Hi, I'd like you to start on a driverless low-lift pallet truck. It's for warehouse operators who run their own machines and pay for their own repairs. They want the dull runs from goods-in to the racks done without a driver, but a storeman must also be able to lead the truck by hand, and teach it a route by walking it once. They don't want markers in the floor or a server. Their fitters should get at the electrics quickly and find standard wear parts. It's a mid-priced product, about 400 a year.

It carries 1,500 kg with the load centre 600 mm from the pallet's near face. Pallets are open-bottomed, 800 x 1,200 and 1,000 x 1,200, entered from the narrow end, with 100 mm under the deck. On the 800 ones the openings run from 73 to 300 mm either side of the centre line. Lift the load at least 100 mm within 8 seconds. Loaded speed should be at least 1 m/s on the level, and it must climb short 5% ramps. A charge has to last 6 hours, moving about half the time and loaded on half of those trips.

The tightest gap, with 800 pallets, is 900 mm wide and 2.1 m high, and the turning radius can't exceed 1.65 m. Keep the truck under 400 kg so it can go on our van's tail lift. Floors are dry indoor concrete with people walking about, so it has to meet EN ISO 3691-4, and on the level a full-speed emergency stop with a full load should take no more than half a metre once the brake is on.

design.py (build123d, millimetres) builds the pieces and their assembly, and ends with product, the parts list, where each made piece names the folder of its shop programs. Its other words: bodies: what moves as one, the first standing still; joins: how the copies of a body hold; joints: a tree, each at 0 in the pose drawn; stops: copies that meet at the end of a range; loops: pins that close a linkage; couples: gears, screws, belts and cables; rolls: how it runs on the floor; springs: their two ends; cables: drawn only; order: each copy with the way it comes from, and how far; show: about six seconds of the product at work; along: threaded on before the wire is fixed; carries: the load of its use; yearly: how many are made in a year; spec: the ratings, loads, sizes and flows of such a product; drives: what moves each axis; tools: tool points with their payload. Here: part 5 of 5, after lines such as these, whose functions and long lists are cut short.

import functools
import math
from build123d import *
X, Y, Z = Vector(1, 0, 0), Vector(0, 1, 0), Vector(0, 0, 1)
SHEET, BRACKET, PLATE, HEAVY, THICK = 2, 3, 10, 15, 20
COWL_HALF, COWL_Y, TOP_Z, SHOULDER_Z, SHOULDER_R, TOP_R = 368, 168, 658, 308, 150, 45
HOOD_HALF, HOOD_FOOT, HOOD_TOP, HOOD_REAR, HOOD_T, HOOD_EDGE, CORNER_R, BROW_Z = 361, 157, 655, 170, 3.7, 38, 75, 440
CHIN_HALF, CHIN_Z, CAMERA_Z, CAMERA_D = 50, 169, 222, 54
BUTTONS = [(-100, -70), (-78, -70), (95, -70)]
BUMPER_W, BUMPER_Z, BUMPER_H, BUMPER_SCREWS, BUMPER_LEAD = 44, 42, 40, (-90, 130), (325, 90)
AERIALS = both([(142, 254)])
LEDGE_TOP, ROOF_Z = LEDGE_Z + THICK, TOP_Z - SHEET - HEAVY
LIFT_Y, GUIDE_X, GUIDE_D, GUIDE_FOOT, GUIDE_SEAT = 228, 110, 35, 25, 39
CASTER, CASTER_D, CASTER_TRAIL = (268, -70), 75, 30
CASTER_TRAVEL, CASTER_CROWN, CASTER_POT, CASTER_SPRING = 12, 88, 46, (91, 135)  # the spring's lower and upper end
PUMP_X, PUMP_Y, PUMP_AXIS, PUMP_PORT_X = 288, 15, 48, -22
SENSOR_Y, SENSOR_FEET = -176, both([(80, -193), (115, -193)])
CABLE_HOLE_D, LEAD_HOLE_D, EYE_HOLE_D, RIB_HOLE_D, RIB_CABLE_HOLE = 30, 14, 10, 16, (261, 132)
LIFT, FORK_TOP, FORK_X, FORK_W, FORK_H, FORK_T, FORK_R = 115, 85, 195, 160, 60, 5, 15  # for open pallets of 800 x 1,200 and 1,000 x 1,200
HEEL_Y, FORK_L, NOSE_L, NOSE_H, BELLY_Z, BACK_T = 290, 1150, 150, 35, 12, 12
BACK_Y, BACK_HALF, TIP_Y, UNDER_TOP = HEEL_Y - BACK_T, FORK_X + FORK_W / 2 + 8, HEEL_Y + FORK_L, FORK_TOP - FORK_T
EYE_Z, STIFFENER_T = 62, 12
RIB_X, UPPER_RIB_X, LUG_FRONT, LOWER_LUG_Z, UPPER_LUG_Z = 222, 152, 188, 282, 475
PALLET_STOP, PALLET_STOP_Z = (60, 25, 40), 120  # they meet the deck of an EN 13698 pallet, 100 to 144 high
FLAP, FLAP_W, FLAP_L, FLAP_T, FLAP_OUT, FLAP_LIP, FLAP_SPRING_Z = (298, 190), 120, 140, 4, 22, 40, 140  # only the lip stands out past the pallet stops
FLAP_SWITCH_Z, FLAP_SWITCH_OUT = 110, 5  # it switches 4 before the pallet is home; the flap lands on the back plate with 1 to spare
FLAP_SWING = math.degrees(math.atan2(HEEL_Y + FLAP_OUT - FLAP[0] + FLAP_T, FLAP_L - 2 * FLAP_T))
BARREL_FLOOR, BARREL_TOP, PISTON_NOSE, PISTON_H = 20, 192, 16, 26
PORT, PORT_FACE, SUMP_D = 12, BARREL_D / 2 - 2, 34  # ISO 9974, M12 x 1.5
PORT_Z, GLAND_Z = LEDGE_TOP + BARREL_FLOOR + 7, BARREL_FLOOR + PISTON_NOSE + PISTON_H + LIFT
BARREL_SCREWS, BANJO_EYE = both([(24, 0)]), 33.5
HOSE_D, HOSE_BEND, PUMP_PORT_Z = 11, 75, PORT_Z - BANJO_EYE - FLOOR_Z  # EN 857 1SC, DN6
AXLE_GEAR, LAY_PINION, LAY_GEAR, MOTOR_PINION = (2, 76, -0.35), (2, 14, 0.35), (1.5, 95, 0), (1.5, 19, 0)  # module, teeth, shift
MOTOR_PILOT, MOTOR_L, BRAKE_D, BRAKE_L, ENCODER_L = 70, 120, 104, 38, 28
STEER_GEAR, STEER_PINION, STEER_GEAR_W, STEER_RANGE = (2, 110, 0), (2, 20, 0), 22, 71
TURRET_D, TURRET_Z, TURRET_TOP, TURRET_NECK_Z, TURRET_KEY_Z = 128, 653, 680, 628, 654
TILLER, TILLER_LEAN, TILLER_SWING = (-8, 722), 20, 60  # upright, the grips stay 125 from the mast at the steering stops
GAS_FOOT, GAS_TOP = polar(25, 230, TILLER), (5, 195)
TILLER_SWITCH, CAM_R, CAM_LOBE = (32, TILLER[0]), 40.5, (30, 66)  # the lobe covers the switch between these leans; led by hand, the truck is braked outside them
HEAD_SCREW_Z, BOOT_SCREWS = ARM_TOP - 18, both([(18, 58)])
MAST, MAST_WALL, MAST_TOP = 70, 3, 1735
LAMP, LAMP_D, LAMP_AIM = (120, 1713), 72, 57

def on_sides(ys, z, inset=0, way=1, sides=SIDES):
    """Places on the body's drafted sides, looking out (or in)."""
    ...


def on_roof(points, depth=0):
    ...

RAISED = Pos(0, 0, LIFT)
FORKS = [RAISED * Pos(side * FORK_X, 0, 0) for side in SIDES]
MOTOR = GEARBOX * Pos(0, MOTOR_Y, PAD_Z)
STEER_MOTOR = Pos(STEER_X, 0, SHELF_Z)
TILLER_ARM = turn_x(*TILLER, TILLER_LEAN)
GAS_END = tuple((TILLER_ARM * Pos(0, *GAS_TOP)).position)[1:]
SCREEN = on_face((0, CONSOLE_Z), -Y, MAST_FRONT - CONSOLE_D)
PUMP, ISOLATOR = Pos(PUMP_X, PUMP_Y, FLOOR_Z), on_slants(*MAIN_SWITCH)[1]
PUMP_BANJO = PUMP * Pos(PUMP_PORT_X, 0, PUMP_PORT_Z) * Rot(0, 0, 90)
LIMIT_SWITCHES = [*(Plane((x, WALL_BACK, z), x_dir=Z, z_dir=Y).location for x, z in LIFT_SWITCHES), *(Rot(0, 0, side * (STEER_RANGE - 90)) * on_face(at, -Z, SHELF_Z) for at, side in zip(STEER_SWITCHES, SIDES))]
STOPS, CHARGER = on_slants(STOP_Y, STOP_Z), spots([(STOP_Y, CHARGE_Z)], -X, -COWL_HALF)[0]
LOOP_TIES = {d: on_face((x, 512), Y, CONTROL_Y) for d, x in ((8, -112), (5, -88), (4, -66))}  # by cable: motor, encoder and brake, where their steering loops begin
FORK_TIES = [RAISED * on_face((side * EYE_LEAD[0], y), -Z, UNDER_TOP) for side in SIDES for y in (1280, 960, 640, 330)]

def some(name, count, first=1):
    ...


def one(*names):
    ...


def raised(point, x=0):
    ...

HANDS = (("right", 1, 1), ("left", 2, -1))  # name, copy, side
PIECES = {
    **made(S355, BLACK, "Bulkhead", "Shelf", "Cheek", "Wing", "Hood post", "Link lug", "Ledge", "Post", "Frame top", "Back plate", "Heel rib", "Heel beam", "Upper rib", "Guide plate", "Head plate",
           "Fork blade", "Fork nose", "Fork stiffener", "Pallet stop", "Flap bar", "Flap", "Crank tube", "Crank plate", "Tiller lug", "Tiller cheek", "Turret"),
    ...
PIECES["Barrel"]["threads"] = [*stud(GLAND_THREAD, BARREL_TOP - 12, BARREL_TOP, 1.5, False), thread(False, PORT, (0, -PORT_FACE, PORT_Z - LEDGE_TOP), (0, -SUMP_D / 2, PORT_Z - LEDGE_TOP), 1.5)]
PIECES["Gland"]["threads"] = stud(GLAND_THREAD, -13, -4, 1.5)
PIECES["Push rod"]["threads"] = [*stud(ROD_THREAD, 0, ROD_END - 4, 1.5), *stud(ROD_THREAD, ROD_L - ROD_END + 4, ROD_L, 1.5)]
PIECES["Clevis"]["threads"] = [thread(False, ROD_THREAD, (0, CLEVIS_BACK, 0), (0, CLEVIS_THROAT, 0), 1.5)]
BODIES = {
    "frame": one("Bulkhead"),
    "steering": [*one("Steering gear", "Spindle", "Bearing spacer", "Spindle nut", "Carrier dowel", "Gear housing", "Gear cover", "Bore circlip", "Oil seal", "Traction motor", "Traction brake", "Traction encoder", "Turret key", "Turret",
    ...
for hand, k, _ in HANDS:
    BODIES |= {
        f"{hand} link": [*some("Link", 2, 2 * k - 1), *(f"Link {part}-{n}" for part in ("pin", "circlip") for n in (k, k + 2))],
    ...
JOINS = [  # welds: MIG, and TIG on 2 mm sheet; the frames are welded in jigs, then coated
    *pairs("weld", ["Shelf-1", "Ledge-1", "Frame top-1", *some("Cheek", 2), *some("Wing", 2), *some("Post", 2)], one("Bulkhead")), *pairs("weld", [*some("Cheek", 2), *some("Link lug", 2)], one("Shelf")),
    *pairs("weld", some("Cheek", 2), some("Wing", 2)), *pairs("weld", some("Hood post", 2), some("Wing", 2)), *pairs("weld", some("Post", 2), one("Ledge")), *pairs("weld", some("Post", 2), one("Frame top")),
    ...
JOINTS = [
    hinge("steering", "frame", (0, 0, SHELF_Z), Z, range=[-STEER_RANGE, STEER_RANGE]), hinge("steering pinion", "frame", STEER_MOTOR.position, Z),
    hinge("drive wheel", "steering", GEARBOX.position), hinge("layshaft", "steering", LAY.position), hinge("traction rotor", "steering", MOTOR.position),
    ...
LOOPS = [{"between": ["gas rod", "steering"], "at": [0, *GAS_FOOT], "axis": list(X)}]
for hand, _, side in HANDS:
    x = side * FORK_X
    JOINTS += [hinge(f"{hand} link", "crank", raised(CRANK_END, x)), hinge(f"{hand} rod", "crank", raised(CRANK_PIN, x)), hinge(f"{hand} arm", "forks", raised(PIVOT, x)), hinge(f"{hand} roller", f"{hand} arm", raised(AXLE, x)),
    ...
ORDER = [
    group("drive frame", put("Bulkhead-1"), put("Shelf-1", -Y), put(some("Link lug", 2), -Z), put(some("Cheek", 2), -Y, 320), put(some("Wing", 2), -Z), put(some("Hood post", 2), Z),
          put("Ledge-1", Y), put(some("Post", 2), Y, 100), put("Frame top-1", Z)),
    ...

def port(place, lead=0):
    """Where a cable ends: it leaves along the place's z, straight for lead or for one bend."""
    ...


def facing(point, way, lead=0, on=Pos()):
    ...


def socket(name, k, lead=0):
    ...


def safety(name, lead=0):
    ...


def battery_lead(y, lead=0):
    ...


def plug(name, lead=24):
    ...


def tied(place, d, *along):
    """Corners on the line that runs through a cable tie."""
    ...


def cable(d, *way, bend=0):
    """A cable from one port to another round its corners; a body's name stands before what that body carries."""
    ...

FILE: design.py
DECK_BUTTONS = [at * Rot(180, 0, 0) for at in on_roof(BUTTONS, HOOD_T + 20)]
# Rails. 48 V: battery (40 Ah; 60 A, 120 A peak) to the main switch, which cuts everything, to the 50 A fuse and the contactor, then the traction drive (20 A, 60 A peak),
#   the steering drive (10 A, 20 A peak) and the pump's start relay (17 A), on flat twin cable of 6 mm2. The charging lead has its fuse in the battery.
#   24 V: 10 A fuse to the converter (6 A), then the safety controller, which feeds both drives' logic and encoders through every stop, and the IO board, which feeds computer, lidar, camera, screen and tiller head.
#   Enabled 24 V (1.2 A): from the IO board through two contacts of the safety controller in series, and back; lowering valve and pump relay have no other supply.
# Drivers. Traction motor, brake and encoder: traction drive. Steering motor, encoder and both steering switches: steering drive. Pump relay, lowering valve, lamp and sounder: MOSFETs of the IO board.
# Inputs. Safety controller: stop buttons, bumper, obstacle lidar, key switch, belly button, tiller switch, reset (the left deck button), pallet switch, the charging socket's pilot,
#   and wheel speed and steering angle from the drives. IO board: lift switches and the other deck buttons. Computer: navigation lidar, camera, screen and aerials.
#   CAN joins computer, drives, IO board, safety controller, tiller head and battery.
# Stop, category 0. The safety controller opens the enabled 24 V, both drives' STO and the contactor at once, so that the pump stands, the lowering valve shuts and the brake closes.
#   It starts again on reset only, and never with the charger plugged in. In service, and in the lidar's outer field, the traction drive brakes the truck.
# Modes. Auto: the lidar's field follows speed and steering, and a person in it stops the steering too; forks first, or steered past 30 degrees, the truck is held to 0.3 m/s.
#   Hand: the field is muted, the steering motor is off, and tiller switch and belly button stop the truck.
CABLES = [
    cable(7, battery_lead(0), (-259, 151, 424), facing((-24, -7, -40), -X, 60, ISOLATOR)),  # battery to main switch
    cable(7, facing((-24, 2, -46), -X, 60, ISOLATOR), (-256, 93, 406), socket("Fuse", 1, 40)),  # main switch to fuse
    cable(7, socket("Fuse", 0), socket("Contactor", 2, 27.1)),  # fuse to contactor
    cable(7, socket("Contactor", 0), socket("Traction drive", 0)),  # contactor to traction drive
    cable(7, socket("Contactor", 1, 40), (-296, 100, 411), (-285, -165, 395), (268, -143, 402), (288, -116, 330), facing((0, -100, 2 * PUMP_AXIS + 10), -Y, on=PUMP)),  # contactor to pump
    cable(6.5, socket("Traction drive", 5), socket("Steering drive", 0, 27.45)),  # 48 V from drive to drive
    cable(4, socket("Traction drive", 6), socket("Steering drive", 6, 22.2)),  # STO and CAN from drive to drive
    cable(6, port(CHARGER * Pos(0, 0, -34) * Rot(180, 0, 0)), (-313, 216, 287), (-320, 150, 282), (-296, 150, 400), battery_lead(18, 30)),  # charging socket to battery
    cable(3, port(CHARGER * Pos(0, 6, -34) * Rot(180, 0, 0), 12), (-322, 204, 267), (-324, 151, 281), (-299, -79, 312), (-233, -172, 372), (-75, -178, 455), safety("charger", 24)),  # charging socket's pilot
    cable(4, battery_lead(-18, 22), (-231, 20, 519), (-148, -76, 554), (28, -116, 528), plug("battery", 26)),  # CAN to the battery
    cable(5, socket("Fuse", 2), (-295, -90, 404), (-205, -97, 543), socket("Converter", 0)),  # fuse to converter
    cable(4, socket("Converter", 2, 39), safety("24 V", 14)),  # 24 V to the safety controller
    cable(5, socket("Converter", 1), (-110, -140, 428), (-10, -140, 428), plug("supply", 40)),  # 24 V to the IO board
    cable(8, socket("Traction drive", 2, 60), (-267, 91, 376), (-265, 99, 427), (-228, -58, 439), *tied(LOOP_TIES[8], 8, -66, 66), (-83, -112, 574), "steering", (-4, -104, 548), (-4, 3, 545),
          (0, 1, 343), (-32, -38, 332), facing((-51, 12, -82), Y, on=MOTOR)),  # traction motor
    cable(5, socket("Traction drive", 3), (-281, 63, 311), (-266, 60, 468), (-222, -51, 463), (-122, -54, 457), *tied(LOOP_TIES[5], 5, -48, 42), (-60, -92, 552), "steering", (4, -83, 537),
          (-3, -4, 533), (7, -5, 333), (-130, -36, 329), facing((-34, 8, -MOTOR_L - BRAKE_L - 14), Y, on=MOTOR)),  # traction encoder
    cable(4, socket("Traction drive", 4), (-292, 54, 300), (-268, 50, 470), (-231, -40, 474), (-100, -39, 462), *tied(LOOP_TIES[4], 4, -34, 22), (-40, -56, 536), "steering", (-2, -50, 524),
          (5, 5, 519), (5, 6, 344), facing((8, BRAKE_D / 2 - 6, -MOTOR_L), Z, 85, MOTOR)),  # traction brake
    cable(6, socket("Steering drive", 1, 180), (-215, 0, 480), facing((-46, 0, 138), -X, 30, STEER_MOTOR)),  # steering motor
    cable(5, socket("Steering drive", 2, 170), (-240, -20, 490), facing((-42, 0, 175), -X, 44, STEER_MOTOR)),  # steering encoder
    cable(3, facing((-20, 0, 6), -X, 40, LIMIT_SWITCHES[2]), (-180, 100, 386), (-180, -134, 386), (-252, -134, 380), (-252, -70, 320), socket("Steering drive", 3, 40)),  # rear steering switch
    cable(3, facing((-20, 0, 6), -X, 40, LIMIT_SWITCHES[3]), (-140, -140, 386), (-256, -140, 375), (-266, -88, 310), socket("Steering drive", 4, 40)),  # front steering switch
    cable(4, socket("Computer", 0), (78, -58, 484), (62, -62, 424), (-240, -62, 424), (-262, -102, 380), socket("Steering drive", 5, 30)),  # CAN to the drives
    cable(4, socket("Contactor", 3), (-308, -88, 376), (-248, -160, 412), (-70, -168, 440), safety("contactor", 26)),  # contactor coil
    cable(4, socket("Traction drive", 1), (-304, 86, 285), (-302, -90, 366), (-244, -166, 404), (-50, -176, 432), safety("STO", 32)),  # STO
    cable(4, socket("Traction drive", 7), (-290, -90, 330), (-243, -147, 389), (-90, -151, 440), safety("traction drive", 20)),  # logic supply and wheel speed
    cable(4, socket("Steering drive", 7), (-292, -120, 319), (-236, -153, 392), (-90, -165, 456), safety("steering drive", 20)),  # logic supply and steering angle
    cable(4, safety("enable", 20), (10, -150, 455), plug("enable", 34)),  # enabled 24 V, out and back
    cable(4, safety("CAN", 18), (0, -148, 505), plug("safety bus", 30)),  # CAN to the safety controller
    cable(4, port(STOPS[0] * Pos(0, 0, -42) * Rot(180, 0, 0)), (215, 196, 520), (278, 198, 440), (284, 204, 395), (284, 150, 395), (278, -150, 412), (-24, -153, 413), (-24, -111, 418),
          safety("right stop", 13.5)),  # right stop button
    cable(4, port(STOPS[1] * Pos(0, 0, -42) * Rot(180, 0, 0)), (-214, 203, 518), (-273, 196, 439), (-276, 196, 395), (-283, 137, 400), (-287, 82, 445), (-237, -44, 502), (-111, -79, 550),
          safety("left stop")),  # left stop button
    cable(4, port(on_sides(BUMPER_LEAD[1:], BUMPER_Z, 0, -1, (-1,))[0], 32), (-325, 88, 212), (-312, -100, 335), (-238, -170, 392), (-62, -166, 412), (-53, -133, 417),
          safety("bumper", 13.5)),  # bumper
    cable(4, facing((-40, SENSOR_Y - 13, 153), -X), (-52, -198, 393), (-47, -135, 417), safety("lidar", 13.5)),  # obstacle lidar
    cable(4, facing((0, SENSOR_Y - 12, CAMERA_Z + CAMERA_D / 2), Z, 140), (208, -160, 420), (208, -60, 490), socket("Computer", 6, 20)),  # camera
    cable(5, facing((0, LIFT_Y, MAST_TOP + PLATE), -Z, 40), (8, 226, 1400), (12, 228, 625), (2, 155, 627), (27, 56, 626), (154, 34, 535), socket("Computer", 3, 30)),  # navigation lidar
    cable(6, facing((0, 0, -36), -Z, 40, SCREEN), (-10, 215, 1199), (-4, 209, 630), (-4, 149, 620), (18, 59, 612), (122, 11, 531), socket("Computer", 2, 30)),  # touchscreen
    cable(4, facing((0, LAMP[0] + 32, LAMP[1]), Y, 60), (20, 236, 1500), (10, 215, 700), (4, 208, 617), (4, 150, 617), (34, 50, 616), (93, -40, 583), (93, -108, 551), plug("lamp")),  # lamp
    cable(3, facing((*AERIALS[0], TOP_Z - 15), -Z, 21), (142, 150, 622), (180, 46, 616), socket("Computer", 5, 60)),  # right aerial
    cable(3, facing((*AERIALS[1], TOP_Z - 15), -Z, 21), (-142, 150, 622), (-130, 52, 612), (-20, 54, 596), (164, 46, 560), socket("Computer", 4, 40)),  # left aerial
    cable(5, socket("Computer", 1, 76), (113, -100, 551), plug("computer")),  # 24 V and CAN to the computer
    cable(5, "tiller", facing((0, 20, HEAD_SCREW_Z - 14), -Z, 170, TILLER_ARM), "steering", (0, 7, 724), (0, 5, 660), (4, 5, 562), (5, -50, 562), "frame", (48, -64, 562), (14, -110, 552),
          plug("tiller", 26)),  # tiller head
    cable(4, "tiller", facing((8, 20, HEAD_SCREW_Z - 14), -Z, 170, TILLER_ARM), "steering", (6, 7, 724), (5, 0, 660), (-2, -2, 566), (-4, -50, 566), "frame", (20, -100, 575), (-48, -158, 540),
          safety("tiller head", 16)),  # key switch and belly button
    cable(3, "steering", facing((*TILLER_SWITCH, TURRET_TOP - 68), -Z, 22), "frame", (58, -60, 580), (0, -150, 545), safety("tiller switch", 14)),  # tiller switch
    cable(3, port(DECK_BUTTONS[0], 11), (-96, 46, 612), (-100, -80, 600), (-70, -150, 545), safety("reset", 14)),  # reset button
    cable(3, port(DECK_BUTTONS[1], 11), (-74, 64, 615), (-20, 50, 608), (64, 42, 598), (76, -50, 574), (62, -106, 542), plug("middle button", 22)),  # middle deck button
    cable(3, port(DECK_BUTTONS[2], 11), (92, 40, 612), (84, -50, 574), (78, -106, 542), plug("right button", 22)),  # right deck button
    cable(3, facing((20, 0, 6), X, 140, LIMIT_SWITCHES[0]), (314, 204, 274), (326, 150, 271), (320, 100, 342), (283, -130, 415), (56, -123, 447), plug("lowered", 34)),  # lowered switch
    cable(3, facing((-20, 0, 6), -X, 70, LIMIT_SWITCHES[1]), (316, 204, 286), (315, 148, 285), (294, 111, 328), (269, -123, 409), (85, -111, 464), plug("raised", 30)),  # raised switch
    cable(4, "forks", socket("Junction box", 1, 30), (184, 262, 229), *((x, RIB_CABLE_HOLE[0], RIB_CABLE_HOLE[1] + LIFT) for x in (RIB_X - 14, RIB_X + 50)), "frame", (320, 235, 82),
          (340, 204, 82), (328, 204, 280), (326, 150, 280), (306, 100, 334), (276, -132, 386), (240, -138, 420), (30, -150, 430), safety("forks", 20)),  # forks
    cable(3, "forks", facing((0, TIP_Y - 46, EYE_Z), -Y, 24, FORKS[0]), *tied(FORK_TIES[0], 3, -30, 1056), socket("Junction box", 3, 22)),
    cable(3, "forks", facing((0, TIP_Y - 46, EYE_Z), -Y, 24, FORKS[1]), *tied(FORK_TIES[4], 3, -30, 1016), (-100, 264, 212), socket("Junction box", 0, 21)),
    cable(3, "forks", facing((0, HEEL_Y + FLAP_SWITCH_OUT - 32, FLAP_SWITCH_Z), -Y, 14, RAISED), (26, 256, 214), (47, 240, 182), socket("Junction box", 2, 18)),  # pallet switch
    cable(4, facing((22, 0, 2 * PUMP_AXIS + 48), Z, 50, PUMP), (257, -112, 400), (240, -116, 426), (79, -113, 424), plug("valve", 26)),  # lowering valve
    cable(3, facing((0, -78, 2 * PUMP_AXIS + 30), Z, 60, PUMP), (246, -104, 420), (215, -110, 434), (110, -110, 434), plug("pump", 22)),  # pump relay
    cable(3, socket("Sounder", 0), (146, -106, 452), plug("sounder", 22)),  # sounder
    cable(HOSE_D, facing((32, LIFT_Y - PORT_FACE - BANJO_EYE, PORT_Z), X, PUMP_X + PUMP_PORT_X - 32), facing((32, 0, BANJO_EYE), X, 40, PUMP_BANJO), bend=HOSE_BEND),  # no cable but the hydraulic hose, for 225 bar
]

product = {
    "name": "Driverless pallet truck, 1,500 kg",
    "yearly": 400,
    "pieces": PIECES, "bodies": BODIES, "joins": JOINS, "joints": JOINTS, "loops": LOOPS,
    "stops": [{"joint": "lift", "at": -LIFT, "between": one("Piston rod", "Barrel")}, {"joint": "lift", "at": 0, "between": one("Piston rod", "Gland")},
              *({"joint": "tiller", "at": at, "between": ["Tiller cheek-1", "Tiller cross pin-2"]} for at in (0, TILLER_SWING)), *({"joint": "flap", "at": at, "between": one("Flap", "Back plate")} for at in (0, -FLAP_SWING)),
              *({"joint": f"{hand} caster plunger", "at": at, "between": [f"Caster {part}-{k}", f"Caster plate-{k}"]} for hand, k, _ in HANDS for at, part in ((0, "plunger"), (CASTER_TRAVEL, "fork")))],
    "couples": [{"follows": "layshaft", "drive": "drive wheel", "ratio": -AXLE_GEAR[1] / LAY_PINION[1], "between": one("Layshaft", "Axle gear")},
                {"follows": "traction rotor", "drive": "layshaft", "ratio": -LAY_GEAR[1] / MOTOR_PINION[1], "between": one("Motor pinion", "Layshaft gear")},
                {"follows": "steering pinion", "drive": "steering", "ratio": -STEER_GEAR[1] / STEER_PINION[1], "between": one("Steering pinion", "Steering gear")}],
    "springs": [{"copy": "Flap spring-1", "from": ["forks", raised((HEEL_Y - 4, FLAP_SPRING_Z))], "to": ["flap", raised((HEEL_Y + FLAP_OUT - FLAP_T, FLAP_SPRING_Z))]},
                *({"copy": f"Caster spring-{k}", "from": [f"{hand} caster plunger", [side * CASTER[0], CASTER[1], CASTER_SPRING[0]]], "to": ["frame", [side * CASTER[0], CASTER[1], CASTER_SPRING[1]]]} for hand, k, side in HANDS),
                {"copy": "Gas spring tube-1", "from": ["steering", [0, *GAS_FOOT]], "to": ["tiller", [0, *GAS_END]]}],  # tube and rod together are the spring
    "drives": [{"joint": "drive wheel", "by": one("Traction motor", "Traction rotor"), "rated": 61, "peak": 184, "speed": 660, "brake": True},
               {"joint": "steering", "by": one("Steering motor", "Steering output"), "rated": 75, "peak": 220, "speed": 90},
               {"joint": "lift", "by": one("Barrel", "Piston rod"), "rated": 17500, "peak": 20500, "speed": 20, "brake": True}],  # net of the guides' friction; no brake but a check valve holds the load
    "tools": [{"on": "Fork blade-1", "at": raised((HEEL_Y + PALLET_STOP[1] + 600, FORK_TOP)), "payload_kg": 1500}],
    "carries": [{"on": some("Fork blade", 2), "newtons": 14700}],
    "rolls": {"along": list(-Y), "driven_by": "drive wheel",
              "wheels": [["drive wheel", "Tyre-1"], *([f"{hand} roller", f"Load roller-{k}"] for hand, k, _ in HANDS), *([f"{hand} caster wheel", f"Caster wheel-{k}"] for hand, k, _ in HANDS)]},
    "cables": CABLES,
    "order": ORDER,
    "show": [{"move": {"lift": -LIFT}, "seconds": 1}, {"move": {"drive wheel": -300}, "seconds": 1}, {"move": {"lift": 0}, "seconds": 1}, {"light": True, "seconds": 0.2},
             {"move": {"drive wheel": 200}, "seconds": 1.3}, {"move": {"steering": 60, "tiller": 45}, "seconds": 0.8}, {"move": {"steering": -60}, "seconds": 1}, {"move": {"steering": 0, "tiller": 0}, "seconds": 0.7}],
    "spec": {"grams": 350000, "volts": 48, "run_hours": 6, "loads": [{"joint": "tiller", "newtons": 400}, {"in": "Barrel-1", "bar": 160}],
             "flows": [{"of": "oil", "bar": 160, "in": [28, LIFT_Y - PORT_FACE - BANJO_EYE, PORT_Z], "out": [0, LIFT_Y, LEDGE_TOP + BARREL_FLOOR + 10], "bore": 4}]}}
